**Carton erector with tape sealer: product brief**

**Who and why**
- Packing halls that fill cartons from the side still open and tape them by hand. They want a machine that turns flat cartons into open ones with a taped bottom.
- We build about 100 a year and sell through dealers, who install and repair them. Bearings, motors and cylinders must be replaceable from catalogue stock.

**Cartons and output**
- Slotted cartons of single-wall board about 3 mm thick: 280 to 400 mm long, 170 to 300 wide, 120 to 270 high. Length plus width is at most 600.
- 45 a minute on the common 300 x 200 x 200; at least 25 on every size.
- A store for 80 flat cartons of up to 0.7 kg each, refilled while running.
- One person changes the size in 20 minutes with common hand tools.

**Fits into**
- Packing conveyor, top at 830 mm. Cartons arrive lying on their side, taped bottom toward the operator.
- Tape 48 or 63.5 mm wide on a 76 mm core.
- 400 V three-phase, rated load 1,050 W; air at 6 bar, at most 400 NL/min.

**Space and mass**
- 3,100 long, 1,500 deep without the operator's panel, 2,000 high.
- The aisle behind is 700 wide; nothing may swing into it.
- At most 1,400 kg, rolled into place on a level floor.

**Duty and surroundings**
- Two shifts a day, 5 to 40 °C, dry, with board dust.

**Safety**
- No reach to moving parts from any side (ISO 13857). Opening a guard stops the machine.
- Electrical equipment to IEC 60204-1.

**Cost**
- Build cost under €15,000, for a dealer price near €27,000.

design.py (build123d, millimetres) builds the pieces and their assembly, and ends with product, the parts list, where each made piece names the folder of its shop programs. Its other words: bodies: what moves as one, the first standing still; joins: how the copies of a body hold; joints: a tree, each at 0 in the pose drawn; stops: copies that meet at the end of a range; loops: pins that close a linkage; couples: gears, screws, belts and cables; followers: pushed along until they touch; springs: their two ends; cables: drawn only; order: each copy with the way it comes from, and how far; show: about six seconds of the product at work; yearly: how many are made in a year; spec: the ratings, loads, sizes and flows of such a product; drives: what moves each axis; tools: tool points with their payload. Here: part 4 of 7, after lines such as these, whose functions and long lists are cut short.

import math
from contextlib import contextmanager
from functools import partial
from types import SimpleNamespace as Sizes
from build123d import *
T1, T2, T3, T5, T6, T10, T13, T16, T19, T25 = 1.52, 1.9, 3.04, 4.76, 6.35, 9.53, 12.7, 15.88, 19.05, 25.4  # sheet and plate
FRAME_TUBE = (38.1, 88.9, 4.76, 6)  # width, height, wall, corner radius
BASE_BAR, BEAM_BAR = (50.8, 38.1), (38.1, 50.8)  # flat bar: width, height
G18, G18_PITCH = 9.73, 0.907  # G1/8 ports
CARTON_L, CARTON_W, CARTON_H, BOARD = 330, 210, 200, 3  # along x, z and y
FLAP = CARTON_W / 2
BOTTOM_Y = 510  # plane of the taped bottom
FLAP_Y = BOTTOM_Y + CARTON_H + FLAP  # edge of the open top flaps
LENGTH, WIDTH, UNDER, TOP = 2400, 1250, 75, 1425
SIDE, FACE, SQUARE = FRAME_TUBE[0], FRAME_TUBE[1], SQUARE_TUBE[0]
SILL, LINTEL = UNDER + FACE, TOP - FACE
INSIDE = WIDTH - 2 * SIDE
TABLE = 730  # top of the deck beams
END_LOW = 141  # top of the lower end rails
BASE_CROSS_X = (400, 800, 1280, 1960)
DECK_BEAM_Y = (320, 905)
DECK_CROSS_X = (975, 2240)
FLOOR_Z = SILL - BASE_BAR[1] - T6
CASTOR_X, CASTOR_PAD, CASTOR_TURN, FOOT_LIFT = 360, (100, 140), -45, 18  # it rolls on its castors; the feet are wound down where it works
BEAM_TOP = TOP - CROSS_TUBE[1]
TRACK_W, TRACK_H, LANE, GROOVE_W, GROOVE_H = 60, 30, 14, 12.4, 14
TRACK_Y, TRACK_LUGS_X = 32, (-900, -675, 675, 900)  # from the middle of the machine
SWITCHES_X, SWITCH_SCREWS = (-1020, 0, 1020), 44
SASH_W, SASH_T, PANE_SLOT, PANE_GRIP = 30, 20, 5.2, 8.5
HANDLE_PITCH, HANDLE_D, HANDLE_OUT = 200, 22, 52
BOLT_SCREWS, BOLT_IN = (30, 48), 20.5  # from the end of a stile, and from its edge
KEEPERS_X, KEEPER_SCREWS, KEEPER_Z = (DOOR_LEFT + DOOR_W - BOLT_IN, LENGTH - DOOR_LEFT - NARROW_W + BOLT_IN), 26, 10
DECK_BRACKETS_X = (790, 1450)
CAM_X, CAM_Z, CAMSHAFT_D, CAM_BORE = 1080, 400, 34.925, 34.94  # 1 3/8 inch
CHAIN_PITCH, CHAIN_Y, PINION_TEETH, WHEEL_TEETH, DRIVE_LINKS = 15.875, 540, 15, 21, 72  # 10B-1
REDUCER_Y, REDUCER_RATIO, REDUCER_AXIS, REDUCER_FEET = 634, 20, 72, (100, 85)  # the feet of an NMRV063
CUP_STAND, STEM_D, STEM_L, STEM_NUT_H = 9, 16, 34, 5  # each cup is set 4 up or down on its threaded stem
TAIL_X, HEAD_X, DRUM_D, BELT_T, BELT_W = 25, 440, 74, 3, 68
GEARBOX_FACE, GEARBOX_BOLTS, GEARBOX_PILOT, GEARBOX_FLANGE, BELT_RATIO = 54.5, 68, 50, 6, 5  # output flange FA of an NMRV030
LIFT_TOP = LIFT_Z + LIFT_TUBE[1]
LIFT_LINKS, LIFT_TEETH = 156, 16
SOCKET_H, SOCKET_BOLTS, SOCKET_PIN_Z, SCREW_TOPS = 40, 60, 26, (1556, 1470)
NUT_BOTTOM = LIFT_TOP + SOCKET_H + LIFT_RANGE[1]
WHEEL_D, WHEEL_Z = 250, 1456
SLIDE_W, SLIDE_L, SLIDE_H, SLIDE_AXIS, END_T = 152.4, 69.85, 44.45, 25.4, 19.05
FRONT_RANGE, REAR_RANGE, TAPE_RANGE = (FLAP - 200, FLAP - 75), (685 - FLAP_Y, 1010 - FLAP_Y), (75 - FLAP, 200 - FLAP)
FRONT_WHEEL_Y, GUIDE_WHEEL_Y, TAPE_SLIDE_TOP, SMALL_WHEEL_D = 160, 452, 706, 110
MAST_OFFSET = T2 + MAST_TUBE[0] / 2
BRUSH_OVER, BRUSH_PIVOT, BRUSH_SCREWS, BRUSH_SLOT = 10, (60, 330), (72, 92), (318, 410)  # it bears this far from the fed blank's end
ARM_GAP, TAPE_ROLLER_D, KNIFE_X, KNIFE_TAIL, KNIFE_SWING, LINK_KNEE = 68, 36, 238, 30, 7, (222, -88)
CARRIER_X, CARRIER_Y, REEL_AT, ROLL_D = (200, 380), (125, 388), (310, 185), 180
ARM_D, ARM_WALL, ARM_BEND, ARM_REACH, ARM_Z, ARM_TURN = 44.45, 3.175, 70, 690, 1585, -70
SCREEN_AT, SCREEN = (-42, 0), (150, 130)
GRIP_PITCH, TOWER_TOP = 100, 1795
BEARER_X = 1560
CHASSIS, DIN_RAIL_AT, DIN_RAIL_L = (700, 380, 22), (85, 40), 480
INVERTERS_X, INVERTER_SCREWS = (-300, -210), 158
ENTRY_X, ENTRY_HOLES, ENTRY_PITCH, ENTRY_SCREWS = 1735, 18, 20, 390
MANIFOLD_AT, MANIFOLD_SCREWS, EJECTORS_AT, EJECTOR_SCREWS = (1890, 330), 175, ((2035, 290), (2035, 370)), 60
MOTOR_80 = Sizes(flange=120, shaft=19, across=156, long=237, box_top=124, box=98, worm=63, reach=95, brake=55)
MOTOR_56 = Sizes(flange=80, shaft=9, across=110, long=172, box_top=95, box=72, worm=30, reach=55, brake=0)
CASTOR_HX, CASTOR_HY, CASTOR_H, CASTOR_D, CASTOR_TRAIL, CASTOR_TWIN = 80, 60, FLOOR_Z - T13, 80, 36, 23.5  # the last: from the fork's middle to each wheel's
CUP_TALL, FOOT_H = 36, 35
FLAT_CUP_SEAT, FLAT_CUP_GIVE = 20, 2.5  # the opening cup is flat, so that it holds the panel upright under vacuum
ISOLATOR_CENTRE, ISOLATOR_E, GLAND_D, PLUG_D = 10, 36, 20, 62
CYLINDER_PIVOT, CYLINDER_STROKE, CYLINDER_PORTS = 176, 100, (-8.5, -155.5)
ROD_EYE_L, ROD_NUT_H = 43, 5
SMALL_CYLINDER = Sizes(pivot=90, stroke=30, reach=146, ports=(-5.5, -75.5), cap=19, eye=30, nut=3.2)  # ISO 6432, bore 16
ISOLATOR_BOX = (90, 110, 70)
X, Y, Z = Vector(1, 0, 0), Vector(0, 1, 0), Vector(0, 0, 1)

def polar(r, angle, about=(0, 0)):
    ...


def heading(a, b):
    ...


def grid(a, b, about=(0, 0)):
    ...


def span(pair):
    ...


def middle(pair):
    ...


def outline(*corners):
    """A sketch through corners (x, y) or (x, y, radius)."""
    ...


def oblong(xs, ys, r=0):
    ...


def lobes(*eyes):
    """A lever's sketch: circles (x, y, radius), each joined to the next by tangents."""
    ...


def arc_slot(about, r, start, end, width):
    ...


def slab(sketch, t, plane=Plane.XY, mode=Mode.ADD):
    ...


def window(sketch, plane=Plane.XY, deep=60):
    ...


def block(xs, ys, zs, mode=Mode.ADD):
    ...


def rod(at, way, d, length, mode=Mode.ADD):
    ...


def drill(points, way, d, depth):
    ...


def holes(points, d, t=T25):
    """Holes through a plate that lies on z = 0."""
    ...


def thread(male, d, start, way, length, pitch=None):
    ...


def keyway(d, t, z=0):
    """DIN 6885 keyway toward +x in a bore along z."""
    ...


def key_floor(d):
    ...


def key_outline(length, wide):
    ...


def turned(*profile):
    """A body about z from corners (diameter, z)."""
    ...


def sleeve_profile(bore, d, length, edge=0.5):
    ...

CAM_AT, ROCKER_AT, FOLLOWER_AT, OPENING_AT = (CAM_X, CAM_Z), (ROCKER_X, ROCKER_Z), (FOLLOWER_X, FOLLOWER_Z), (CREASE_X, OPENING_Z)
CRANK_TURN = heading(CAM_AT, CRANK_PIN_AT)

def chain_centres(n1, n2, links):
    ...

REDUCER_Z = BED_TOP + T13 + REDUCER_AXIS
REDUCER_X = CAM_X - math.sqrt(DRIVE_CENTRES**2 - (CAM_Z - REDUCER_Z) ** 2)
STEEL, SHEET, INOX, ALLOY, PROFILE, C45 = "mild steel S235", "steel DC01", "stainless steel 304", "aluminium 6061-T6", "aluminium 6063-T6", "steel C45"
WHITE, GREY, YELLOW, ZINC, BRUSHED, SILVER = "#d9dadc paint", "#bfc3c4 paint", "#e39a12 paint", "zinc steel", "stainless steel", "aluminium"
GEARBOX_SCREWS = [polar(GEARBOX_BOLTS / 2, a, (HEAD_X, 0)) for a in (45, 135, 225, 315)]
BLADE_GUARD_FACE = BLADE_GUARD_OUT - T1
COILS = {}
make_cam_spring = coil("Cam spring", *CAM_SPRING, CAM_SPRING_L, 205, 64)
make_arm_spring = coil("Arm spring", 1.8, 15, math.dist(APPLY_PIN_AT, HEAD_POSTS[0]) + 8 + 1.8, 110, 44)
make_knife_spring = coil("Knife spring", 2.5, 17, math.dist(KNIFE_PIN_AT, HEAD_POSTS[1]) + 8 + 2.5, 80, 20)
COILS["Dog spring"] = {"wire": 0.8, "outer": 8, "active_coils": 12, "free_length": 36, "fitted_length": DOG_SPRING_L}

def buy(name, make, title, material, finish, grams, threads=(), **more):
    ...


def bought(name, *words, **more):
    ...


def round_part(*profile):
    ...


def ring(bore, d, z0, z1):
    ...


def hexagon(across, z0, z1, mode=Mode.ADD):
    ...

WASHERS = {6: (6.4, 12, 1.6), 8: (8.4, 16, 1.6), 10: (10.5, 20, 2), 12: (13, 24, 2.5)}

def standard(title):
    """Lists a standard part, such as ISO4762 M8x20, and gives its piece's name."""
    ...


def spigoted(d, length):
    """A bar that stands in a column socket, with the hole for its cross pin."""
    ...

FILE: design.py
# ---- gearmotors; a worm box's output lies along z, its worm along x
def make_motor(s):
    front, back = -0.19 * s.across - 12, 0.4 * s.across - s.long
    box_z = front - 0.62 * s.box
    with BuildPart() as housing:
        with BuildSketch(Plane.XY.offset(back)):
            Circle(0.44 * s.across)
            with PolarLocations(0.45 * s.across, 28):
                Rectangle(0.098 * s.across, 0.02 * s.across)
        extrude(amount=front - back)
        turned((0, 0), (s.flange, 0), (s.flange, -10), (0.85 * s.flange, -10), (0.85 * s.flange, front), (0.96 * s.across, front), (0.96 * s.across, front - 0.12 * s.across), (0, front - 0.12 * s.across))
        block((-s.box / 2, s.box / 2), (0.4 * s.across, s.box_top - 8), (box_z - s.box / 2, box_z + s.box / 2))  # terminal box and lid
        block((-s.box / 2 - 2, s.box / 2 + 2), (s.box_top - 8, s.box_top), (box_z - s.box / 2 - 2, box_z + s.box / 2 + 2))
        rod(motor_gland(s), -X, 0.16 * s.box_top, 12)
        rod((0, 0, -s.long), Z, s.shaft + 0.1, s.long, Mode.SUBTRACT)
    return housing.part


def motor_gland(s):
    return Vector(s.box / 2 + 11, (s.box_top + s.across / 2) / 2 - 5, -0.19 * s.across - 12 - 0.62 * s.box)


def make_fan_cowl(s):
    d, end, rim = s.across, -s.long - s.brake, 0.4 * s.across - s.long
    with BuildPart() as cowl:
        turned((0, end), (0.92 * d, end), (d, end + 0.04 * d), (d, rim), (0.94 * d, rim), (0.94 * d, end + 0.05 * d), (0.9 * d, end + 3), (0, end + 3))
        for r in (0.14, 0.24, 0.34):
            for a in (0, 120, 240):
                window(arc_slot((0, 0), r * d, a + 15, a + 105, 0.045 * d), Plane.XY.offset(end), 4)  # air grille
    return cowl.part


def make_rotor(s):
    long = s.long + s.brake
    with BuildPart() as rotor:
        rod((0, 0, 0.1 * s.across - long), Z, s.shaft, long - 0.1 * s.across + s.reach + 0.9 * s.worm)
        rod((0, 0, s.reach - 0.45 * s.worm), Z, 0.38 * s.worm, 0.9 * s.worm)  # worm
        with Locations((0, 0, 0.2 * s.across - long)):
            with PolarLocations(0.18 * s.across, 7):
                Box(0.34 * s.across, 2, 0.16 * s.across)  # fan
    return rotor.part


def worm_case(s, half, top, thick, boss, hub, hand=1):
    """The cast case about a wheel's hub of this diameter and half length."""
    slab(oblong((-half, half), sorted((-hand * half, hand * top)), 0.12 * half), thick, Plane.XY.offset(-thick / 2))
    rod((0, 0, -hub[1]), Z, boss, 2 * hub[1])
    rod((-s.reach, hand * s.worm, 0), X, s.flange, 7)
    rod((-s.reach, hand * s.worm, 0), X, thick - 2, s.reach + half + 3)


def worm_room(s, hub, hand=1):
    rod((0, 0, -2 * hub[1] - 30), Z, hub[0] + 0.1, 4 * hub[1] + 60, Mode.SUBTRACT)
    rod((0, 0, -0.22 * s.worm), Z, 1.66 * s.worm, 0.44 * s.worm, Mode.SUBTRACT)
    rod((-s.reach, hand * s.worm, 0), X, s.shaft + 0.1, s.reach + 0.9 * s.worm + 0.1, Mode.SUBTRACT)
    rod((-0.46 * s.worm, hand * s.worm, 0), X, 0.5 * s.worm, 0.92 * s.worm, Mode.SUBTRACT)


MAIN_GEARMOTOR = "worm gearbox NMRV063 20:1 with brake motor 80 B14, 0.75 kW, 1400 rpm, 400 V, spring brake 7.5 N m"
BELT_GEARMOTOR = "worm gearbox NMRV030 5:1, flange FA, with induction motor 56 B14, 0.09 kW, 1340 rpm, 400 V, with thermal switch"
REDUCER_TOP, REDUCER_HUB, GEARBOX_HUB = 102, (40, 56), (25, 31.5)
for name, s, title, grams in (("Main", MOTOR_80, MAIN_GEARMOTOR, (8500, 285, 900)), ("Belt", MOTOR_56, BELT_GEARMOTOR, (2750, 90, 170))):
    buy(f"{name} motor", partial(make_motor, s), title, "aluminium", "#7c8479 paint", grams[0])
    buy(f"{name} fan cowl", partial(make_fan_cowl, s), title, "mild steel", "#7c8479 paint", grams[1])
    buy(f"{name} rotor", partial(make_rotor, s), title, C45, "steel", grams[2])
BRAKE_FACE = 0.4 * MOTOR_80.across - MOTOR_80.long
buy("Main brake", partial(ring, MOTOR_80.shaft + 0.1, 105, BRAKE_FACE - MOTOR_80.brake + 5, BRAKE_FACE), MAIN_GEARMOTOR, "steel", ZINC, 1800)  # under the cowl


@bought("Reducer case", MAIN_GEARMOTOR, "aluminium", "#7c8479 paint", 4300)
def make_reducer_case():
    with BuildPart() as case:
        worm_case(MOTOR_80, REDUCER_AXIS, REDUCER_TOP, 67, 80, REDUCER_HUB)
        for y in (-REDUCER_AXIS, REDUCER_TOP - 8):  # mounting flanges
            block((-62, 62), (y, y + 8), (-51.5, 51.5))
            drill([(x, y, z) for x, z in grid(*REDUCER_FEET)], Y, 8.5, 9)
        worm_room(MOTOR_80, REDUCER_HUB)
    return case.part


@bought("Reducer wheel", MAIN_GEARMOTOR, "bronze and steel", "steel", 2500)
def make_reducer_wheel():
    (d, half), end, rim = REDUCER_HUB, REDUCER_Y - CHAIN_Y + 6, 0.21 * MOTOR_80.worm
    with BuildPart() as wheel:
        turned((0, -half), (d, -half), (d, -rim), (100, -rim), (100, rim), (d, rim), (d, half), (25, half), (25, end - 1), (23, end), (0, end))
        block((8, 15.5), (-4, 4), (end - 32, end - 3))  # key
    return wheel.part


def make_gearbox_case(hand):
    with BuildPart() as case:
        worm_case(MOTOR_56, 40, 52, 44, 54, GEARBOX_HUB, hand)
        turned((0, -GEARBOX_FACE), (80, -GEARBOX_FACE), (80, GEARBOX_FLANGE - GEARBOX_FACE), (54, GEARBOX_FLANGE - GEARBOX_FACE), (54, -30), (0, -30))
        drill([(0, 0, -GEARBOX_FACE)], Z, GEARBOX_PILOT, 4)
        worm_room(MOTOR_56, GEARBOX_HUB, hand)
        drill([(x - HEAD_X, y, -GEARBOX_FACE) for x, y in GEARBOX_SCREWS], Z, 6.5, GEARBOX_FLANGE + 1)
    return case.part


for name, hand in (("Upper gearbox case", 1), ("Lower gearbox case", -1)):
    buy(name, partial(make_gearbox_case, hand), BELT_GEARMOTOR, "aluminium", "#a9adb0 paint", 950)


@bought("Gearbox wheel", BELT_GEARMOTOR, "bronze and steel", "steel", 260)
def make_gearbox_wheel():
    (d, half), rim = GEARBOX_HUB, 0.21 * MOTOR_56.worm
    with BuildPart() as wheel:
        turned((14, -half), (d, -half), (d, -rim), (47.4, -rim), (47.4, rim), (d, rim), (d, half), (14, half))
        block((key_floor(14) + 0.1, 9), (-2.49, 2.49), (-6, 28))  # key
    return wheel.part


# ---- 10B-1 chain
ROLLER, SPROCKET_L, SPROCKET_T = 10.16, 30, 9.1


def pitch_radius(teeth):
    return CHAIN_PITCH / 2 / math.sin(math.pi / teeth)


def make_sprocket(teeth, bore, hub, keyed):
    r, half = pitch_radius(teeth), SPROCKET_T / 2
    with BuildPart() as sprocket:
        turned((bore, -half), (2 * r - 2, -half), (2 * r + 6.8, 2 - half), (2 * r + 6.8, half - 2), (2 * r - 2, half), (hub, half), (hub, SPROCKET_L - half), (bore, SPROCKET_L - half))
        with BuildSketch(Plane.XY.offset(-half)):
            with PolarLocations(0, teeth):
                add(lobes((r, 0, 0.505 * ROLLER), (r + 8, 0, 0.505 * ROLLER + 3.6)))
        extrude(amount=SPROCKET_T, mode=Mode.SUBTRACT)
        if keyed:
            keyway(bore, SPROCKET_L, -half)
        drill([(-hub / 2, 0, 15)], X, 8, hub / 2)
    return sprocket.part


for name, teeth, bore, hub, keyed, grams in (("Drive sprocket", PINION_TEETH, 25, 57, True, 602), ("Camshaft sprocket", WHEEL_TEETH, CAM_BORE, 70, True, 1050), ("Lift sprocket", LIFT_TEETH, 35, 60, False, 560)):
    buy(name, partial(make_sprocket, teeth, bore, hub, keyed), f"sprocket 10B-1, {teeth} teeth, bore {bore}, set screw M8", C45, "steel", grams, [thread(False, 8, (-hub / 2, 0, 15), X, (hub - bore) / 2)])


def chain_pins(n1, n2, links, gap):
    """Pins of a chain from a sprocket at the origin to one on +x, which has a gap at this angle; and the angle of a gap in the first."""
    r1, r2, c = pitch_radius(n1), pitch_radius(n2), chain_centres(n1, n2, links)
    a = math.degrees(math.asin((r1 - r2) / c))
    run, wrap = c * math.cos(math.radians(a)) / CHAIN_PITCH, n2 * (0.5 - a / 180)
    phase = (run + (90 - a - gap) * n2 / 360) % 1

    def pin(s):
        if s < run:
            return polar(s * CHAIN_PITCH, -a, polar(r1, 90 - a))
        if s < run + wrap:
            return polar(r2, 90 - a - (s - run) * 360 / n2, (c, 0))
        if s < 2 * run + wrap:
            return polar((s - run - wrap) * CHAIN_PITCH, 180 + a, polar(r2, a - 90, (c, 0)))
        return polar(r1, a - 90 - (s - 2 * run - wrap) * 360 / n1)
    return [pin(k + phase) for k in range(links)], 90 - a + (1 - phase) * 360 / n1


def make_chain(n1, n2, links, gap):
    loop = lambda grow: lobes((0, 0, pitch_radius(n1) + grow), (chain_centres(n1, n2, links), 0, pitch_radius(n2) + grow))
    with BuildPart() as chain:
        for z in (-8.3, 4.83):
            slab(loop(6.5) - loop(-6.5), 3.47, Plane.XY.offset(z))
        with Locations(*chain_pins(n1, n2, links, gap)[0]):
            Cylinder(ROLLER / 2, 10)
    return chain.part


CHAIN_TURN = heading((REDUCER_X, REDUCER_Z), CAM_AT)
DRIVE_CHAIN, LIFT_CHAIN = (PINION_TEETH, WHEEL_TEETH, DRIVE_LINKS, CRANK_TURN - CHAIN_TURN), (LIFT_TEETH, LIFT_TEETH, LIFT_LINKS, 0)
for name, sizes in (("Drive chain", DRIVE_CHAIN), ("Lift chain", LIFT_CHAIN)):
    buy(name, partial(make_chain, *sizes), f"roller chain 10B-1, simplex, {sizes[2]} pitches", "steel", "blackened steel", 15 * sizes[2])


@bought("Belt", f"endless grip-top belt {BELT_W} x {BELT_T} x {2 * (HEAD_X - TAIL_X) + math.pi * DRUM_D:.0f}", "rubber", "black rubber", 260)
def make_belt():
    loop = lambda r: lobes((TAIL_X, 0, r), (HEAD_X, 0, r))
    with BuildPart() as belt:
        slab(loop(DRUM_D / 2 + BELT_T) - loop(DRUM_D / 2), BELT_W, Plane.XY.offset(-BELT_W / 2))
    return belt.part


# ---- lead screws and handwheels
LIFT_SET, SLIDE_SET = "lead screw Tr24 x 5 with long flanged bronze nut", "lead screw Tr16 x 4, ends turned to 12, with round bronze nut"
NUT_FLANGE_Z, NUT_TOP, WHEEL_HUB = BEAM_TOP + 12, WHEEL_Z - 2, 34
LOCK_Z = NUT_BOTTOM + 9
buy("Slide nut", partial(ring, 16.1, 25, -20, 20), SLIDE_SET, "bronze", "brass", 100)


@bought("Lift nut", LIFT_SET, "bronze", "#c9c2b4 steel", 800, [thread(False, 6, (17.5, 0, LOCK_Z), -X, 5.45)])
def make_lift_nut():
    with BuildPart() as nut:
        turned((24.1, NUT_BOTTOM), (35, NUT_BOTTOM), (35, NUT_FLANGE_Z), (52, NUT_FLANGE_Z), (52, NUT_TOP - WHEEL_HUB), (35, NUT_TOP - WHEEL_HUB), (35, NUT_TOP), (24.1, NUT_TOP))
        drill([(17.5, 0, LOCK_Z)], -X, 6, 8)
    return nut.part


@bought("Lock lever", "adjustable clamping lever 40, stud M6 x 10 with brass pad", "zinc and steel", "black plastic", 25, [thread(True, 6, (0, 0, 0), Z, 10)])
def make_lock_lever():
    with BuildPart() as handle:
        turned((0, 0), (5, 0), (6, 0.5), (6, 10), (10, 10), (10, 14), (13, 14), (13, 28), (10, 30), (0, 30))
        slab(lobes((0, 24, 4), (36, 34, 3)), 8, Plane.XZ.offset(-4))
    return handle.part


def make_lift_screw(top):
    with BuildPart() as screw:
        spigoted(24, top - LIFT_TOP)
    return screw.part


LIFT_SCREWS = ("Lift screw", "Short lift screw")
for name, top in zip(LIFT_SCREWS, SCREW_TOPS):
    buy(name, partial(make_lift_screw, top), LIFT_SET, C45, "bright steel", round(3.2 * (top - LIFT_TOP)))


def make_slide_screw(travel, stub):
    """The thread lies between z = 0 and the far bush; the stub reaches toward -z."""
    long = travel + SLIDE_L - 2.2
    return round_part((0, -stub), (11, -stub), (11.95, 0.5 - stub), (11.95, 0), (16, 0), (16, long), (11.95, long), (11.95, long + 15), (0, long + 15))


SMALL_HUB = 24
SLIDE_STUBS = {"Front slide screw": (span(FRONT_RANGE), BOTTOM_Y - FLAP - MAST_OFFSET + FRONT_RANGE[0] - SLIDE_L / 2 - FRONT_WHEEL_Y + SMALL_HUB), "Rear slide screw": (span(REAR_RANGE), 28 + SMALL_HUB),
               "Guide slide screw": (span(REAR_RANGE), FLAP_Y + MAST_OFFSET + REAR_RANGE[0] - SLIDE_L / 2 - GUIDE_WHEEL_Y + SMALL_HUB), "Tape slide screw": (span(TAPE_RANGE), 28 + SMALL_HUB)}
for name, (travel, stub) in SLIDE_STUBS.items():
    buy(name, partial(make_slide_screw, travel, stub), SLIDE_SET, C45, "bright steel", round(1.3 * (travel + SLIDE_L) + 0.9 * stub))


@bought("Lift handwheel", f"spoked handwheel {WHEEL_D}, dished, bore 35, set screw M8", "cast iron", "chrome", 2600, [thread(False, 8, (-29, 0, 12), X, 11.5)])
def make_lift_handwheel():
    rim_z, rim_r = WHEEL_HUB + 14, WHEEL_D / 2 - 11
    with BuildPart() as wheel:
        revolve(Plane.XZ * oblong((rim_r - 11, rim_r + 11), (rim_z - 11, rim_z + 11), 10), Axis.Z)
        for a in (30, 150, 270):
            root, tip = Vector(*polar(20, a), 18), Vector(*polar(rim_r, a), rim_z)
            rod(root, (tip - root).normalized(), 16, (tip - root).length)
        turned((0, 0), (58, 0), (58, WHEEL_HUB - 3), (52, WHEEL_HUB), (0, WHEEL_HUB))
        holes([(0, 0)], 35, WHEEL_HUB + 9)
        drill([(-29, 0, 12)], X, 8, 14)
    return wheel.part


SMALL_WHEEL = f"disc handwheel {SMALL_WHEEL_D} with revolving handle, bore 12, set screw M6"


@bought("Handwheel", SMALL_WHEEL, "bakelite", "black plastic", 190)
def make_handwheel():
    d = SMALL_WHEEL_D
    with BuildPart() as wheel:
        revolve(Plane.XZ * outline((10, 12), (d / 2, 12, 6), (d / 2, 30, 7), (d / 2 - 16, 30, 6), (d / 2 - 20, 20, 3), (10, 20)), Axis.Z)
        hexagon(36, 11, 21, Mode.SUBTRACT)
        rod((d / 2 - 9, 0, 25), Z, 10, 12)
        rod((d / 2 - 9, 0, 34), Z, 16, 36)
        fillet(wheel.edges().group_by(Axis.Z)[-1], 5)
    return wheel.part


@bought("Handwheel hub", SMALL_WHEEL, "zinc steel", "chrome", 150, [thread(False, 6, (-14, 0, 6), X, 8)])
def make_handwheel_hub():
    with BuildPart() as hub:
        turned((0, 0), (28, 0), (28, 10.5), (46, 10.5), (46, 12), (28, 12), (28, 20), (52, 20), (52, 22), (30, SMALL_HUB), (0, SMALL_HUB))
        hexagon(36, 12, 20)
        holes([(0, 0)], 12)
        drill([(-14, 0, 6)], X, 6, 10)
    return hub.part


@bought("Clamp knob", "star knob 40 with stud M8 x 20", "pa6 and steel", "black plastic", 30, [thread(True, 8, (0, 0, 0), -Z, 20)])
def make_clamp_knob():
    with BuildPart() as knob:
        turned((0, -20), (7, -20), (8, -19.5), (8, 0), (16, 0), (16, 12), (40, 16), (40, 23), (34, 26), (0, 26))
        holes([polar(24, 60 * k) for k in range(6)], 14, 26)
    return knob.part


# ---- feet, castors and door furniture
LEVELLING_FOOT, CASTOR = "machine mount M16, swivelling 80 base, 800 kg", "heavy-duty swivel castor with twin wheels 80 x 30, 107 high, 700 kg"
buy("Foot base", partial(round_part, (0, 0), (80, 0), (80, 6), (74, 10), (36, 17), (30, 20), (21.2, 20), (21.2, 8), (0, 8)), LEVELLING_FOOT, "pa6", "black plastic", 45)


@bought("Foot stud", LEVELLING_FOOT, "zinc steel", ZINC, 189, [thread(True, 16, (0, 0, FOOT_H), Z, 80)])
def make_foot_stud():
    with BuildPart() as stud:
        turned((0, 8), (21, 8), (21, 20), (16, 22), (16, FOOT_H + 79), (14, FOOT_H + 80), (0, FOOT_H + 80))
        hexagon(24, FOOT_H - 9, FOOT_H)
    return stud.part


@bought("Castor plate", CASTOR, "zinc steel", ZINC, 295)
def make_castor_plate():
    with BuildPart() as plate:
        slab(oblong((-42.5, 42.5), (-50, 50), 7.5), 3, Plane.XY.offset(-3))
        turned((0, -8), (58, -8), (48, -3), (0, -3))
        drill([(*p, -3) for p in grid(CASTOR_HY, CASTOR_HX)], Z, 9, 4)
    return plate.part


@bought("Castor fork", CASTOR, "zinc steel", ZINC, 610)
def make_castor_fork():
    axle = CASTOR_D / 2 - CASTOR_H
    with BuildPart() as fork:
        slab(outline((-30, -13), (-30, -24, 8), (CASTOR_TRAIL - 6, axle - 16, 10), (CASTOR_TRAIL + 16, axle - 6, 10), (30, -13)), 16, Plane.XZ.offset(-8))  # one leg between the wheels
        turned((0, -13), (62, -13), (58, -8.05), (0, -8.05))
        rod((CASTOR_TRAIL, -41, axle), Y, 15, 82)
        for y in (-41, 39):  # the axle's heads
            rod((CASTOR_TRAIL, y, axle), Y, 20, 2)
    return fork.part


@bought("Castor wheel", CASTOR, "pa6", "white plastic", 90)
def make_castor_wheel():
    return round_part((15.2, -15.3), (26, -15.3), (26, -7), (52, -7), (56, -14), (62, -14), (62, 14), (56, 14), (52, 7), (26, 7), (26, 15.3), (15.2, 15.3))


buy("Castor tread", partial(round_part, (62, -15), (CASTOR_D - 8, -15), (CASTOR_D, -10), (CASTOR_D, 10), (CASTOR_D - 8, 15), (62, 15)), CASTOR, "polyurethane", "black rubber", 70)


def make_bow_handle(pitch, d, out):
    with BuildPart() as handle:
        with BuildLine(Plane.XZ) as path:
            FilletPolyline((-pitch / 2, 0), (-pitch / 2, out - d / 2), (pitch / 2, out - d / 2), (pitch / 2, 0), radius=d)
        with BuildSketch():
            with Locations((-pitch / 2, 0)):
                Circle(d / 2)
        sweep(path=path.line)
        drill([(s * pitch / 2, 0, 0) for s in (-1, 1)], Z, 6, 12)
    return handle.part


for name, pitch, d, out, finish, grams in (("Door handle", HANDLE_PITCH, HANDLE_D, HANDLE_OUT, "#e0301e plastic", 115), ("Pendant grip", GRIP_PITCH, 14, 36, "black plastic", 30)):
    buy(name, partial(make_bow_handle, pitch, d, out), f"bow handle {pitch}, tapped M6", "pa6", finish, grams, [thread(False, 6, (s * pitch / 2, 0, 0), Z, 12) for s in (-1, 1)])


BOLT_UP = 11  # from the stile's face to the bolt's axis


def make_door_bolt(hand):
    """x runs from the stile's end, y from its edge."""
    with BuildPart() as bolt:
        slab(oblong((3, 57), sorted((0, hand * SASH_W)), 3), 2)
        block((3, 50), (hand * 14, hand * 27), (2, BOLT_UP + 6))
        rod((1, hand * BOLT_IN, BOLT_UP), X, 8, 56)
        rod((26, hand * BOLT_IN, BOLT_UP + 6), Z, 9, 10)
        holes([(x, hand * 7) for x in BOLT_SCREWS], 4.5, 2)
    return bolt.part


for name, hand in (("Right door bolt", 1), ("Left door bolt", -1)):
    buy(name, partial(make_door_bolt, hand), f"sliding door bolt 54 x 30, throw 15, {name.split()[0].lower()}-hand", "zinc", "nickel", 70)


@bought("Bolt keeper", "keeper for a door bolt 8", "zinc", "nickel", 15)
def make_bolt_keeper():
    """y runs from the track's back to its open side."""
    with BuildPart() as keeper:
        slab(oblong((-KEEPER_SCREWS / 2 - 5, KEEPER_SCREWS / 2 + 5), (KEEPER_Z - 6, KEEPER_Z + 6), 3), 2)
        block((-8, 8), (KEEPER_Z, TRACK_H - 1), (0, 13))
        block((-5, 5), (KEEPER_Z + 6, TRACK_H), (0, 10.5), Mode.SUBTRACT)
        holes([(s * KEEPER_SCREWS / 2, KEEPER_Z) for s in (-1, 1)], 4.5, 2)
    return keeper.part


def make_boxed(xs, ys, high, r=2, ears=None, hole=4.5, ear_t=4):
    """A plain housing on z = 0; with ears it has a foot with these holes."""
    with BuildPart() as box:
        slab(oblong(xs, ys, r), high)
        if ears:
            reach = lambda k, pair: (min(pair[0], *[p[k] - hole - 1 for p in ears]), max(pair[1], *[p[k] + hole + 1 for p in ears]))
            slab(oblong(reach(0, xs), reach(1, ys), r), ear_t)
            holes(ears, hole, ear_t)
    return box.part


buy("Door switch", partial(make_boxed, (-16, 16), (-52, 6), 14, ears=[(s * SWITCH_SCREWS / 2, 0) for s in (-1, 1)]), "coded safety door switch 24 V, 2 NC, range 35", "pbt", "#b5202a plastic", 60)
buy("Switch target", partial(make_boxed, (-16, 16), (-8, 8), 5), "coded target for a safety door switch, self-adhesive", "pbt", "#b5202a plastic", 8)

# ---- air
AIR_CYLINDER = "round air cylinder 25 x 100, adjustable end cushions, 295 N at 6 bar"


@bought("Cylinder", AIR_CYLINDER, "stainless steel 304 and aluminium", SILVER, 213, [thread(False, G18, (0, 15, z), -Y, 5, G18_PITCH) for z in CYLINDER_PORTS])
def make_cylinder():
    with BuildPart() as body:
        turned((0, -164), (30, -164), (30, -147), (26.5, -147), (26.5, -17), (30, -17), (30, 0), (22, 0), (22, 22), (10.1, 22), (10.1, -17), (25, -17), (25, -147), (0, -147))
        block((-8, 8), (-12, 12), (-CYLINDER_PIVOT, -164))
        rod((-8, 0, -CYLINDER_PIVOT), X, 24, 16)
        drill([(-8, 0, -CYLINDER_PIVOT)], X, 8, 17)
        drill([(0, 15, z) for z in CYLINDER_PORTS], -Y, G18, 5)
    return body.part


buy("Piston rod", partial(round_part, (0, -146.9), (24.9, -146.9), (24.9, -17.1 - CYLINDER_STROKE), (10, -17.1 - CYLINDER_STROKE), (10, 49), (8.5, 50), (0, 50)), AIR_CYLINDER, "stainless steel", "chrome", 137, [thread(True, 10, (0, 0, 25), Z, 25, 1.25)])
ELBOW_MOUTH = Vector(23.5, 0, 15)


@bought("Elbow", "compact push-in L fitting G1/8 for 8 tube", "pbt and brass", "black plastic", 14, [thread(True, G18, (0, 0, 0), -Z, 4.5, G18_PITCH)])
def make_elbow():
    with BuildPart() as elbow:
        turned((0, -4.5), (G18, -4.5), (G18, 0), (12, 0), (12, 5), (15.4, 5), (15.4, 20), (10, 23), (0, 23))
        hexagon(13, 0, 5)
        rod(ELBOW_MOUTH, -X, 14, ELBOW_MOUTH.X)
        drill([ELBOW_MOUTH], -X, 8.2, ELBOW_MOUTH.X + 2)
        drill([(0, 0, -4.5)], Z, 5.6, 19.5)
    return elbow.part


PAWL_CYLINDER, SMALL_MOUTH = "round air cylinder 16 x 30, adjustable end cushions, 121 N at 6 bar", Vector(15, 0, 10)


@bought("Pawl cylinder", PAWL_CYLINDER, "stainless steel 304 and aluminium", SILVER, 75, [thread(False, 5, (0, SMALL_CYLINDER.cap / 2, z), -Y, 4) for z in SMALL_CYLINDER.ports])
def make_pawl_cylinder():
    s = SMALL_CYLINDER
    with BuildPart() as body:
        turned((0, -81), (s.cap, -81), (s.cap, -70), (17.3, -70), (17.3, -11), (s.cap, -11), (s.cap, 0), (16, 0), (16, 17), (6.1, 17), (6.1, -11), (16, -11), (16, -70), (0, -70))
        block((-6, 6), (-7, 7), (-s.pivot, -81))
        rod((-6, 0, -s.pivot), X, 14, 12)
        drill([(-6, 0, -s.pivot)], X, 6, 13)
        drill([(0, s.cap / 2, z) for z in s.ports], -Y, 5, 4)
    return body.part


buy("Pawl piston", partial(round_part, (0, -69.9), (15.9, -69.9), (15.9, -11.1 - SMALL_CYLINDER.stroke), (6, -11.1 - SMALL_CYLINDER.stroke), (6, 37.5), (5, 38), (0, 38)), PAWL_CYLINDER, "stainless steel", "chrome", 30, [thread(True, 6, (0, 0, 22), Z, 16)])


@bought("Small elbow", "compact push-in L fitting M5 for 4 tube", "pbt and brass", "black plastic", 4, [thread(True, 5, (0, 0, 0), -Z, 3.5)])
def make_small_elbow():
    with BuildPart() as elbow:
        turned((0, -3.5), (5, -3.5), (5, 0), (7, 0), (7, 4), (9.6, 4), (9.6, 13.5), (6, 15), (0, 15))
        hexagon(8, 0, 4)
        rod(SMALL_MOUTH, -X, 9, SMALL_MOUTH.X)
        drill([SMALL_MOUTH], -X, 4.2, SMALL_MOUTH.X + 1)
        drill([(0, 0, -3.5)], Z, 2.5, 13.5)
    return elbow.part


SUCTION_CUP = "carton suction cup 40, one and a half folds, on a stem M16 x 1 with a G1/8 port"
BELLOWS = [(12.8, 5), (12.8, 12), (36.8, 18.8), (36.8, 20.2), (22.4, 27), (40, CUP_TALL)]
buy("Suction cup", partial(round_part, *BELLOWS, *[(d - 4.8, z) for d, z in BELLOWS[::-1]]), SUCTION_CUP, "silicone rubber", "#2f6fb5 rubber", 7, flexible=True)


def make_cup_fitting(seat):
    """seat: the height of the hexagon that the cup stands on."""
    with BuildPart() as fitting:
        turned((0, -STEM_L), (STEM_D, -STEM_L), (STEM_D, 0), (8, 0), (8, seat + 7), (0, seat + 7))
        hexagon(17, 0, seat)
        drill([(0, 0, -STEM_L)], Z, G18, 8)
        drill([(0, 0, -STEM_L)], Z, 4, STEM_L + seat + 8)
    return fitting.part


STEM_THREADS = [thread(True, STEM_D, (0, 0, 0), -Z, STEM_L, 1), thread(False, G18, (0, 0, -STEM_L), Z, 8, G18_PITCH)]
buy("Cup fitting", partial(make_cup_fitting, BELLOWS[0][1]), SUCTION_CUP, "brass", "nickel", 55, STEM_THREADS)
FLAT_CUP = f"flat carton suction cup 40 with cleats, stroke {FLAT_CUP_GIVE}, on a stem M16 x 1 with a G1/8 port"
FLAT_CUP_PROFILE = [(8, FLAT_CUP_SEAT), (16, FLAT_CUP_SEAT), (16, 29), (32, 32), (40, CUP_TALL - 0.8), (40, CUP_TALL), (38, CUP_TALL), (30, CUP_TALL - FLAT_CUP_GIVE), (8, CUP_TALL - FLAT_CUP_GIVE)]
buy("Flat cup", partial(round_part, *FLAT_CUP_PROFILE), FLAT_CUP, "silicone rubber", "#2f6fb5 rubber", 6)
buy("Flat cup fitting", partial(make_cup_fitting, FLAT_CUP_SEAT), FLAT_CUP, "brass", "nickel", 85, STEM_THREADS)


VALVE_PITCH, VALVE_PORT_Z = 25, 72
VALVES_Y, MANIFOLD_END = [VALVE_PITCH * (k - 2.5) for k in range(6)], 79


@bought("Valve manifold", "valve manifold, six 5/2 solenoid valves G1/8, 24 V DC 3 W, with throttling silencers and push-in fittings", "aluminium", SILVER, 1350)
def make_valve_manifold():
    with BuildPart() as manifold:
        block((-30, 30), (-MANIFOLD_END, MANIFOLD_END), (0, 28))
        block((-12, 12), (-MANIFOLD_SCREWS / 2 - 7, MANIFOLD_SCREWS / 2 + 7), (0, 6))
        for y in VALVES_Y:
            block((-68, 35), (y - 9, y + 9), (28, 55))
            for x in (-10, 10):
                rod((x, y, 55), Z, 13, VALVE_PORT_Z - 55)
        rod((20, -MANIFOLD_END, 16), -Y, 15, 16)
        holes([(0, s * MANIFOLD_SCREWS / 2) for s in (-1, 1)], 5.5, 6)
    return manifold.part


buy("Ejector", partial(make_boxed, (-23, 23), (-13, 13), 44, ears=[(s * EJECTOR_SCREWS / 2, 0) for s in (-1, 1)], hole=5.5), "vacuum ejector, nozzle 1.5, -88 kPa, with filter, silencer and vacuum switch 24 V PNP", "aluminium", "black plastic", 160)


@bought("Air unit", "filter-regulator G3/8 with lockable shut-off, gauge and 24 V dump valve, 10 bar", "aluminium", "#c9cbcc paint", 1100)
def make_air_unit():
    """x runs along the panel and y up."""
    with BuildPart() as unit:
        block((-45, 45), (20, 52), (0, 3))
        block((-80, 80), (-22, 24), (0, 52))
        rod((0, -22, 28), -Y, 44, 95)  # bowl
        rod((0, 24, 32), Y, 34, 42)  # regulator knob
        rod((0, 0, 52), Z, 40, 18)  # gauge
        rod((58, 24, 28), Y, 26, 20)  # shut-off
        block((-72, -44), (24, 62), (12, 44))  # dump valve's coil
        rod((80, 0, 26), X, 20, 26)  # G3/8 inlet
        holes([(s * 30, 42) for s in (-1, 1)], 6.6, 3)
    return unit.part


def make_grommet(bore, hole, t, lip):
    """A flange outside the wall, and a tapered lip that is pushed through it."""
    return round_part((bore, -t - 3), (hole - 1, -t - 3), (hole + 2 * lip, -t - 1), (hole + 2 * lip, -t), (hole, -t), (hole, 0), (hole + 4, 0), (hole + 4, 2.5), (bore, 2.5))


for name, bore, hole, t, lip in (("Grommet", 11, 18, T2, 1), ("Post grommet", 6, 12, FRAME_TUBE[2], 0.7), ("Cap grommet", 6, 12, T6, 0.7)):
    buy(name, partial(make_grommet, bore, hole, t, lip), f"push-in rubber grommet, hole {hole}, bore {bore}", "rubber", "black rubber", 2)
buy("Arm bush", partial(round_part, (30, -2), (ARM_D - 0.5, -2), (ARM_D - 0.5, 0), (ARM_D - 2 * ARM_WALL, 0), (ARM_D - 2 * ARM_WALL, 11), (ARM_D - 2 * ARM_WALL - 1, 12), (33, 12), (30, 2)),
    "ribbed cable bush for the end of a 38 bore tube", "pa6", "black plastic", 5)


@bought("Earth lug", "ring terminal M6 for 2.5 mm2 wire, with toothed washer", "tinned copper", "nickel", 2)
def make_earth_lug():
    with BuildPart() as lug:
        slab(lobes((0, 0, 6), (14, 0, 3)), 1.5)
        rod((11, 0, 3), X, 6, 9)
        holes([(0, 0)], 6.4, 2)
    return lug.part


LUG_MOUTH = Vector(20, 0, 3)
buy("Plug", partial(round_part, (0, 0), (24, 0), (24, 20), (50, 45), (50, 85), (PLUG_D, 85), (PLUG_D, 93), (56, 93), (56, 130), (0, 130)), "mains plug IEC 60309, 400 V 16 A, 5-pole, with cord grip", "pa6", "red plastic", 160)

# ---- controls; a panel's face is z = 0
BUTTON, STOP_BUTTON = "industrial push button 22 mm, momentary, flush, 1 NO, 24 V", "mushroom emergency stop 40, latching, 2 NC, 24 V"
BARREL_THREAD, RING_THREAD = [thread(True, 22, (0, 0, -1), -Z, 13, 1.5)], [thread(False, 22, (0, 0, -T2), -Z, 6, 1.5)]
BARREL = [(0, -14), (22, -14), (22, 0), (29.5, 0), (29.5, 9), (26, 11), (22.8, 11), (22.8, 1), (0, 1)]
buy("Button barrel", partial(round_part, *BARREL), BUTTON, "pa66", "chrome", 12, BARREL_THREAD)
for name, finish in (("Dark button", "#1d2a24 plastic"), ("Orange button", "#e2601c plastic")):
    buy(name, partial(round_part, (0, 5), (22.7, 5), (22.7, 11), (20, 12), (0, 12)), BUTTON, "pc", finish, 2.5)
buy("Stop barrel", partial(round_part, *BARREL), STOP_BUTTON, "pa6", "yellow plastic", 14, BARREL_THREAD)
buy("Stop head", partial(round_part, (0, 6), (22.7, 6), (22.7, 20), (40, 20), (40, 29), (34, 36), (20, 39), (0, 39)), STOP_BUTTON, "pa6", "red plastic", 14)


@bought("Contact block", "contact block with ring nut for 22 mm buttons, 24 V", "pa66", "grey plastic", 24, RING_THREAD)
def make_contact_block():
    with BuildPart() as contacts:
        turned((22, -T2), (28, -T2), (28, -16), (22, -16))
        block((-14, 14), (-17, 17), (-24, -15))
        block((-10, 10), (-17, 17), (-46, -24))
    return contacts.part


TOUCHSCREEN, TOWER = "touchscreen 5.7 inch, 24 V 7 W", "signal tower 40, two LED tiers and buzzer, 24 V 3 W, on a pole"


@bought("Touchscreen", TOUCHSCREEN, "abs", "#b9bec2 plastic", 520)
def make_touchscreen():
    w, h = SCREEN
    with BuildPart() as case:
        slab(oblong((-w / 2, w / 2), (-h / 2, h / 2), 5), 6)
        slab(oblong((7 - w / 2, w / 2 - 7), (7 - h / 2, h / 2 - 7), 2), 36, Plane.XY.offset(-36))
        for s in (-1, 1):  # spring catches behind the face
            slab(outline((s * (w / 2 - 8), -T2), (s * (w / 2 - 6.4), -T2), (s * (w / 2 - 8), -12)), 20, Plane.XZ.offset(-10))
        block((-w / 2 + 17, w / 2 - 17), (-h / 2 + 20, h / 2 - 20), (4, 7), Mode.SUBTRACT)
    return case.part


buy("Screen glass", partial(make_boxed, (17 - SCREEN[0] / 2, SCREEN[0] / 2 - 17), (20 - SCREEN[1] / 2, SCREEN[1] / 2 - 20), 1, 0), TOUCHSCREEN, "glass", "#6f8fa0 plastic", 30)
LENS_H, TOWER_H = 34, TOWER_TOP - TOP


@bought("Tower pole", TOWER, "aluminium and abs", "#d4d4d6 plastic", 260)
def make_tower_pole():
    top = TOWER_H - 2 * LENS_H
    with BuildPart() as pole:
        slab(key_outline(46, 26), 4)
        turned((0, 0), (18, 0), (18, top - 120), (38, top - 110), (38, top), (0, top))
        holes([(-16, 0), (16, 0)], 4.5, 4)
        holes([(0, 0)], 12, top - 60)
        drill([(0, 0, 0)], Z, 17, 3)
    return pole.part


buy("Green lens", partial(round_part, (0, 0), (40, 0), (40, LENS_H), (0, LENS_H)), TOWER, "pc", "#4fa39a plastic", 25)
buy("Amber lens", partial(round_part, (0, 0), (40, 0), (40, LENS_H - 6), (30, LENS_H), (0, LENS_H)), TOWER, "pc", "#e8c48e plastic", 25)
ISOLATOR = "enclosed rotary main switch 400 V 16 A, 3-pole, lockable, IP65, with N and PE terminals and glands, plate 48 x 48"


@bought("Isolator knob", ISOLATOR, "abs", "red plastic", 17)
def make_isolator_knob():
    with BuildPart() as knob:
        slab(oblong((-24, 24), (-24, 24), 3), 5)
        rod((0, 0, -T2), Z, 6, 8)
        rod((0, 0, 5), Z, 29, 4)
        slab(Rot(0, 0, 90) * key_outline(34, 8), 25)
        holes(grid(ISOLATOR_E, ISOLATOR_E), 4.5, 5)
    return knob.part


@bought("Isolator body", ISOLATOR, "pc", "grey plastic", 320, [thread(False, 4, (*p, -T2), -Z, 12) for p in grid(ISOLATOR_E, ISOLATOR_E)])
def make_isolator_body():
    w, h, deep = ISOLATOR_BOX
    with BuildPart() as body:
        slab(oblong((-w / 2, w / 2), (-h / 2, h / 2), 6), deep, Plane.XY.offset(-deep - T2))
        drill([(*p, -T2) for p in grid(ISOLATOR_E, ISOLATOR_E)], -Z, 4, 12)
    return body.part


def make_panel_nut(across, d, high):
    with BuildPart() as nut:
        hexagon(across, 0, high)
        holes([(0, 0)], d)
    return nut.part


@bought("Cable gland", "cable gland M20 x 1.5, cable 7 to 13 mm, nylon, IP68", "pa6", "light grey plastic", 13, [thread(True, GLAND_D, (0, 0, 0), -Z, 9, 1.5)])
def make_cable_gland():
    with BuildPart() as gland:
        turned((0, -9), (GLAND_D, -9), (GLAND_D, 0), (24, 0), (24, 20), (16, 27), (0, 27))
        hexagon(25, 0, 6.5)
        hexagon(25, 7.5, 17)
        drill([(0, 0, -9)], Z, 12, 37)
    return gland.part


buy("Gland nut", partial(make_panel_nut, 26, GLAND_D, 6), "locknut M20 x 1.5, nylon", "pa6", "light grey plastic", 2, [thread(False, GLAND_D, (0, 0, 0), Z, 6, 1.5)])
buy("Rod nut", partial(make_panel_nut, 17, 10, ROD_NUT_H), "thin lock nut M10 x 1.25 for a piston rod", "zinc steel", ZINC, 6, [thread(False, 10, (0, 0, 0), Z, ROD_NUT_H, 1.25)])
for name, title, flats, d, pitch, high in (("Small rod nut", "thin lock nut M6 for a piston rod", 10, 6, 1, SMALL_CYLINDER.nut), ("Follower nut", "thin nut M12 x 1.5 for a cam follower", 18, 12, 1.5, 5.5),
                                            ("Stem nut", "lock nut M16 x 1 for a cup's stem", 22, STEM_D, 1, STEM_NUT_H)):
    buy(name, partial(make_panel_nut, flats, d, high), title, "zinc steel", ZINC, round(flats * d * high / 190), [thread(False, d, (0, 0, 0), Z, high, pitch)])
SENSOR_L = 50
for name, title in (("Timing switch", "inductive proximity switch M12 x 50, 24 V PNP, range 4"), ("Photo eye", "diffuse photoelectric switch M12 x 50, 24 V PNP, range 100")):
    buy(name, partial(round_part, (0, -SENSOR_L), (12, -SENSOR_L), (12, 0), (0, 0)), title, "brass", "nickel", 30, [thread(True, 12, (0, 0, 0), -Z, SENSOR_L - 6, 1)])
buy("Sensor nut", partial(make_panel_nut, 17, 12, 4), "sensor nut M12 x 1", "brass", "nickel", 4, [thread(False, 12, (0, 0, 0), Z, 4, 1)])
JUNCTION_H = 90
buy("Junction box", partial(make_boxed, (-42, 42), (-30, 30), JUNCTION_H, 5, [(-52, 0), (52, 0)], 6.6), "junction box 84 x 60 x 90 with terminals and glands, 400 V", "abs", "#e39a12 plastic", 220)
INVERTER = (72, 140, 135)
for name, watts in (("Main inverter", "0.75 kW 2.5 A"), ("Belt inverter", "0.4 kW 1.5 A")):
    buy(name, partial(make_boxed, (-INVERTER[0] / 2, INVERTER[0] / 2), (-INVERTER[1] / 2, INVERTER[1] / 2), INVERTER[2], 3, [(0, s * INVERTER_SCREWS / 2) for s in (-1, 1)]), f"frequency inverter 400 V {watts}, with safe torque off", "abs", "#3a3d42 plastic", 1150)


@bought("Mounting rail", f"top-hat rail 35 x 7.5 x {DIN_RAIL_L}", "zinc steel", ZINC, 160)
def make_mounting_rail():
    half = [(13.5, 0), (13.5, 6.5), (17.5, 6.5), (17.5, 7.5), (12.5, 7.5), (12.5, 1)]
    with BuildPart() as rail:
        slab(outline(*half, *[(-y, z) for y, z in half[::-1]]), DIN_RAIL_L, Plane.YZ.offset(-DIN_RAIL_L / 2))
        holes([(s * (DIN_RAIL_L / 2 - 10), 0) for s in (-1, 1)], 4.5)
    return rail.part

def make_module(wide, high, deep):
    with BuildPart() as module:
        slab(outline((-high / 2, 2), (high / 2, 2), (high / 2, 0.7 * deep), (22.5, 0.7 * deep), (22.5, deep), (-22.5, deep), (-22.5, 0.7 * deep), (-high / 2, 0.7 * deep)), wide, Plane.YZ)
        window(outline((-19, 0), (19, 0), (16.9, 6.5), (17.5, 6.5), (17.5, 7.5), (-17.5, 7.5), (-17.5, 6.5), (-16.9, 6.5)), Plane.YZ, 200)  # clips on the rail
    return module.part


MODULES = {"Breaker": ((54, 85, 76), "circuit breaker 3-pole C10, 400 V", "white plastic", 330), "Contactor": ((45, 78, 92), "contactor 3-pole 9 A, 400 V, coil 24 V DC", "#3a3d42 plastic", 480),
           "Safety relay": ((22.5, 100, 114), "safety relay 24 V, two channels", "yellow plastic", 180), "Power supply": ((55, 125, 113), "rail power supply 400 V to 24 V 5 A 120 W", SILVER, 650),
           "Controller": ((150, 90, 86), "PLC 24 V, 16 inputs, 14 transistor outputs, RS-485", "#d6d2c4 plastic", 550), "Terminals": ((100, 56, 48), "terminal block, 18 ways with earth and two 2 A fuses, 400 V 24 A", "grey plastic", 170)}
for name, (sizes, title, finish, grams) in MODULES.items():
    buy(name, partial(make_module, *sizes), title, "pa66", finish, grams)
ENTRIES_X = [(k - (ENTRY_HOLES - 1) / 2) * ENTRY_PITCH for k in range(ENTRY_HOLES)]


@bought("Entry plate", f"cable entry plate, {ENTRY_HOLES} sealed ways with strain relief", "pa6 and rubber", "black plastic", 110)
def make_entry_plate():
    with BuildPart() as plate:
        slab(oblong((-ENTRY_SCREWS / 2 - 8, ENTRY_SCREWS / 2 + 8), (-19, 19), 4), 5)
        holes([(x, 0) for x in ENTRIES_X], 12.5)
        holes([(s * ENTRY_SCREWS / 2, 0) for s in (-1, 1)], 4.5)
    return plate.part


# ---- the work, and what touches it
buy("Tape roller", partial(round_part, *sleeve_profile(10.1, TAPE_ROLLER_D, ARM_GAP - 1)), f"rubber-covered roller {TAPE_ROLLER_D} x {ARM_GAP - 1}, bore 10", "pa6, rubber-covered", "#d8cfae plastic", 70)
buy("Tape roll", partial(ring, 76, ROLL_D, 0, 48), "carton sealing tape 48 wide on a 76 core", "PP", "#dccb9c plastic", 950, prop=True)
buy("One-way roller", partial(round_part, *sleeve_profile(10.05, 20, ARM_GAP - 1)), f"knurled tape roller 20 x {ARM_GAP - 1} on a roller clutch, bore 10", "aluminium", SILVER, 45)
GUARD_LEGS = (Vector(BLADE_GUARD_FACE - T1 - 0.35, 14, 0.4), Vector(BLADE_GUARD_FACE - 0.25, -10, 10))  # on the guard and on the knife


@bought("Guard spring", "torsion spring, wire 0.8, bore 5.2, twelve coils, wound up 40 degrees as it sits", "spring steel", "steel", 1, flexible=True)
def make_guard_spring():
    with BuildPart() as spring:
        turned((5.2, 0), (6.8, 0), (6.8, 10.4), (5.2, 10.4))
        for tip in GUARD_LEGS:
            root = Vector(*polar(3, heading((0, 0), (tip.X, tip.Y))), min(max(tip.Z, 0.5), 9.9))
            rod(root, (tip - root).normalized(), 0.8, (tip - root).length)
    return spring.part


BRUSH_W = 40


@bought("Brake brush", f"block brush {BRUSH_W} x 12, stiff nylon bristles 60 long, two inserts M5", "pa6", "black plastic", 35, [thread(False, 5, (x, 0, 0), Z, 10) for x in BRUSH_SCREWS])
def make_brake_brush():
    """x runs up from the bristles' tips."""
    with BuildPart() as brush:
        slab(oblong((60, 104), (-6, 6), 1), BRUSH_W)
        block((0, 60), (-3, 3), (2, BRUSH_W - 2))
        drill([(x, 0, 0) for x in BRUSH_SCREWS], Z, 5, 10)
    return brush.part


@bought("Carton", f"slotted carton {CARTON_L} x {CARTON_W} x {CARTON_H}, single wall", "card", "#c39a72 paint", 260, prop=True)
def make_carton():
    with BuildPart() as carton:
        block((-CARTON_L, 0), (0, CARTON_H + FLAP), (0, CARTON_W))
        block((BOARD - CARTON_L, -BOARD), (2 * BOARD, CARTON_H + FLAP), (BOARD, CARTON_W - BOARD), Mode.SUBTRACT)
        for x, z in grid(CARTON_L, CARTON_W, (-CARTON_L / 2, CARTON_W / 2)):
            block((x - 5, x + 5), (CARTON_H, CARTON_H + FLAP), (z - 5, z + 5), Mode.SUBTRACT)  # slots between the flaps
        block((-CARTON_L, 0), (0, BOARD), (FLAP - 1, FLAP + 1), Mode.SUBTRACT)  # the seam of the major flaps
    return carton.part


# ======== where each copy stands, what it moves with, and when it goes in
PLACES, BODIES, STEPS, HERE = {}, {"frame": []}, [[]], [(Location(), "frame")]
JOINS, JOINTS, STOPS, LOOPS, COUPLES, FOLLOWERS, SPRINGS, DRIVES, CABLES, GROUPS, MOUTHS = [], [], [], [], [], [], [], [], [], [], {}
HALF_TURN = Location((LENGTH, WIDTH, 0), (0, 0, 180))


def at(x=0, y=0, z=0, turn=0):
    return Location((x, y, z), (0, 0, turn))


def on(origin, z_dir, x_dir=None):
    return Plane(origin, x_dir=x_dir, z_dir=z_dir).location


def side(x, y, z, turn=0):
    """A plate that stands in x and z, and grows toward the front."""
    u, v = polar(1, turn)
    return on((x, y, z), -Y, (u, 0, v))


def back(x, y, z, turn=0):
    u, v = polar(1, turn)
    return on((x, y, z), Y, (u, 0, v))


def across(x, y, z):
    return on((x, y, z), X, Y)


def xz(p, y):
    return Vector(p[0], y, p[1])


def point(p):
    return [round(c, 4) for c in (HERE[-1][0] * Pos(Vector(p))).position]


def direction(v):
    return [round(c, 6) + 0.0 for c in (HERE[-1][0] * Pos(Vector(v))).position - HERE[-1][0].position]


def mouth(p, way):
    """Where a cable or hose leaves, and a point a little way out."""
    return [point(p), point(Vector(p) + way * 40)]


@contextmanager
def within(place=Location(), body=None):
    HERE.append((HERE[-1][0] * place, body or HERE[-1][1]))
    yield
    HERE.pop()


def step(names, way=None, **more):
    """way: where it comes from, as far as it travels; or several moves, from its place outward."""
    if isinstance(way, list):
        more["path"] = [direction(v) for v in way]
    elif way is not None:
        more.update({"from": direction(way.normalized()), "travel": round(way.length)})
    STEPS[-1].append({"put": names, **more})


@contextmanager
def group(name, way, place=Location(), body=None):
    """Built aside, then put in as one."""
    GROUPS.append(name)
    name = f"{name} {GROUPS.count(name)}"
    with within(place, body):
        STEPS.append([])
        yield
        steps = STEPS.pop()
        STEPS[-1].append({"group": name, "steps": steps})
        step(["@" + name], way)


def copy(name, place=Location(), body=None):
    PLACES.setdefault(name, []).append(HERE[-1][0] * place)
    label = f"{name}-{len(PLACES[name])}"
    BODIES.setdefault(body or HERE[-1][1], []).append(label)
    return label


def join(how, labels, others):
    for k, label in enumerate(labels):
        for other in [others[k]] if isinstance(others, list) else others if isinstance(others, tuple) else [others]:
            JOINS.append([label, other, how])


def put(name, places=Location(), way=None, body=None, in_place=None, **joins):
    """A step for each copy. A join names one copy, a tuple of copies for each, or a list of one for each."""
    labels = [copy(name, place, body) for place in (places if isinstance(places, list) else [places])]
    for label in labels:
        step([label], way, **({"in_place": in_place} if in_place else {}))
    for how, others in joins.items():
        join(how, labels, others)
    return labels if isinstance(places, list) else labels[0]


def unit(way, *parts):
    """The parts of one bought unit: (name, place) or (name, place, body)."""
    labels = [copy(*part) for part in parts]
    step(labels, way)
    return labels


def screws(title, points, way, washer=False, body=None, room=3, then=None):
    """Screws that point along way, their heads or washers bearing on these points; then: their way out of a corner."""
    m, length = (int(n) for n in title.split("M")[1].split("x"))
    rise = WASHERS[m][2] if washer else 0
    if washer:
        put(standard(f"ISO7089 M{m}"), [on(p, -way) for p in points], -way * 6, body)
    return put(standard(title), [on(Vector(p) - way * rise, -way) for p in points], [-way * (length + room), then] if then else -way * (length + room), body)


def joint(name, kind, parent, p, axis, limits=None, **more):
    JOINTS.append({"name": name, "type": kind, "on": parent, "moves": name, "at": point(p), "axis": direction(axis), **({"range": [round(v, 3) for v in limits]} if limits else {}), **more})


def stops(name, low=None, high=None):
    limits = next(j["range"] for j in JOINTS if j["name"] == name)
    STOPS.extend({"joint": name, "at": end, "between": list(pair)} for end, pair in zip(limits, (low, high)) if pair)


def loop(a, b, p, axis):
    LOOPS.append({"between": [a, b], "at": point(p), "axis": direction(axis)})


def spring(name, first, a, second, b, pins, way_in):
    """An extension spring, hooked on pins at a and b that lie along pins."""
    way, length = (Vector(b) - Vector(a)).normalized(), COILS[name]["fitted_length"]
    start = (Vector(a) + Vector(b) - way * length) / 2
    label = put(name, on(start, way, pins.cross(way)), way_in, first)
    SPRINGS.append({"copy": label, "from": [first, point(start)], "to": [second, point(start + way * length)]})


# ---- frame
DECK_Z, TOP_Z = TABLE - SQUARE / 2, TOP - FACE / 2
POSTS_X = (FACE / 2, LENGTH - FACE / 2)
SIDE_FRAMES = []


def side_frame(tower):
    low = put("Long rail", at(LENGTH / 2, SIDE / 2, UNDER + FACE / 2))
    posts = [put("Post", on((x, SIDE / 2, UNDER + T13), -X, Z), X * s * 40, weld=low) for x, s in zip(POSTS_X, (-1, 1))]
    high = put("Long rail", on((LENGTH / 2, SIDE / 2, TOP_Z), -Z, -X), Z * 100, weld=tuple(posts))
    put("Foot plate", [at(x, SIDE / 2, UNDER) for x in POSTS_X], -Z * 20, weld=posts)
    for x, post, name in zip(POSTS_X, posts, ("Post cap", "Tower cap" if tower else "Post cap")):
        put(name, at(x, SIDE / 2, TOP - T6), Z * 20, weld=post)
    for z, rail in ((SILL - T13, low), (LINTEL, high)):
        put("Track lug", [at(LENGTH / 2 + x, SIDE, z) for x in TRACK_LUGS_X], Y * 30, weld=rail)
    SIDE_FRAMES.append((low, high, *posts))


def pad_y(limits, y):
    return y + middle(limits)


FRONT_BLOCK_Y, REAR_BLOCK_Y = BOTTOM_Y - FLAP - MAST_OFFSET, FLAP_Y + MAST_OFFSET
side_frame(True)
with group("rear side frame", -Y * 100, HALF_TURN):
    side_frame(False)
(front_low, front_high, front_left, front_right), (rear_low, rear_high, rear_right, rear_left) = SIDE_FRAMES
end_rails = []
for place, posts in ((Location(), (front_left, rear_left)), (HALF_TURN, (front_right, rear_right))):
    with within(place):
        put("End rail", at(SQUARE / 2, 0, END_LOW - SQUARE / 2, 90), -X * 60, weld=posts)
        end_rails.append(put("End rail", on((SQUARE / 2, WIDTH, DECK_Z), -Z, -Y), -X * 60, weld=posts))
top_end = put("Top end rail", at(LENGTH - SQUARE / 2, 0, TOP - SQUARE / 2, 90), X * 60, weld=(front_right, rear_right))
base_members = put("Base cross member", [at(x, 0, SILL - BASE_BAR[1] / 2, 90) for x in BASE_CROSS_X], Z * 50, weld=(front_low, rear_low))
floor = put("Floor plate", at(z=FLOOR_Z), -Z * 60, weld=(*base_members, front_low, rear_low))
put("Cabinet bearer", at(BEARER_X, 0, SILL - BASE_BAR[1] / 2, 90), Z * 20, weld=floor)
CASTORS_AT = grid(LENGTH - 2 * CASTOR_X, INSIDE - CASTOR_PAD[1], (LENGTH / 2, WIDTH / 2))
for x, y in CASTORS_AT:
    put("Castor pad", at(x, y, CASTOR_H), -Z * 60, weld=(floor, front_low if y < WIDTH / 2 else rear_low))
deck_beams = put("Deck beam", [at(SQUARE, y, DECK_Z) for y in DECK_BEAM_Y], Z * 60, weld=tuple(end_rails))
deck_members = put("Deck cross member", [at(x, DECK_BEAM_Y[0] + SQUARE / 2, DECK_Z, 90) for x in DECK_CROSS_X], Z * 60, weld=tuple(deck_beams))
brackets = put("Deck bracket", [at(x, DECK_BEAM_Y[0] + SQUARE / 2, DECK_Z, 90) for x in DECK_BRACKETS_X], Z * 60, weld=deck_beams[0])
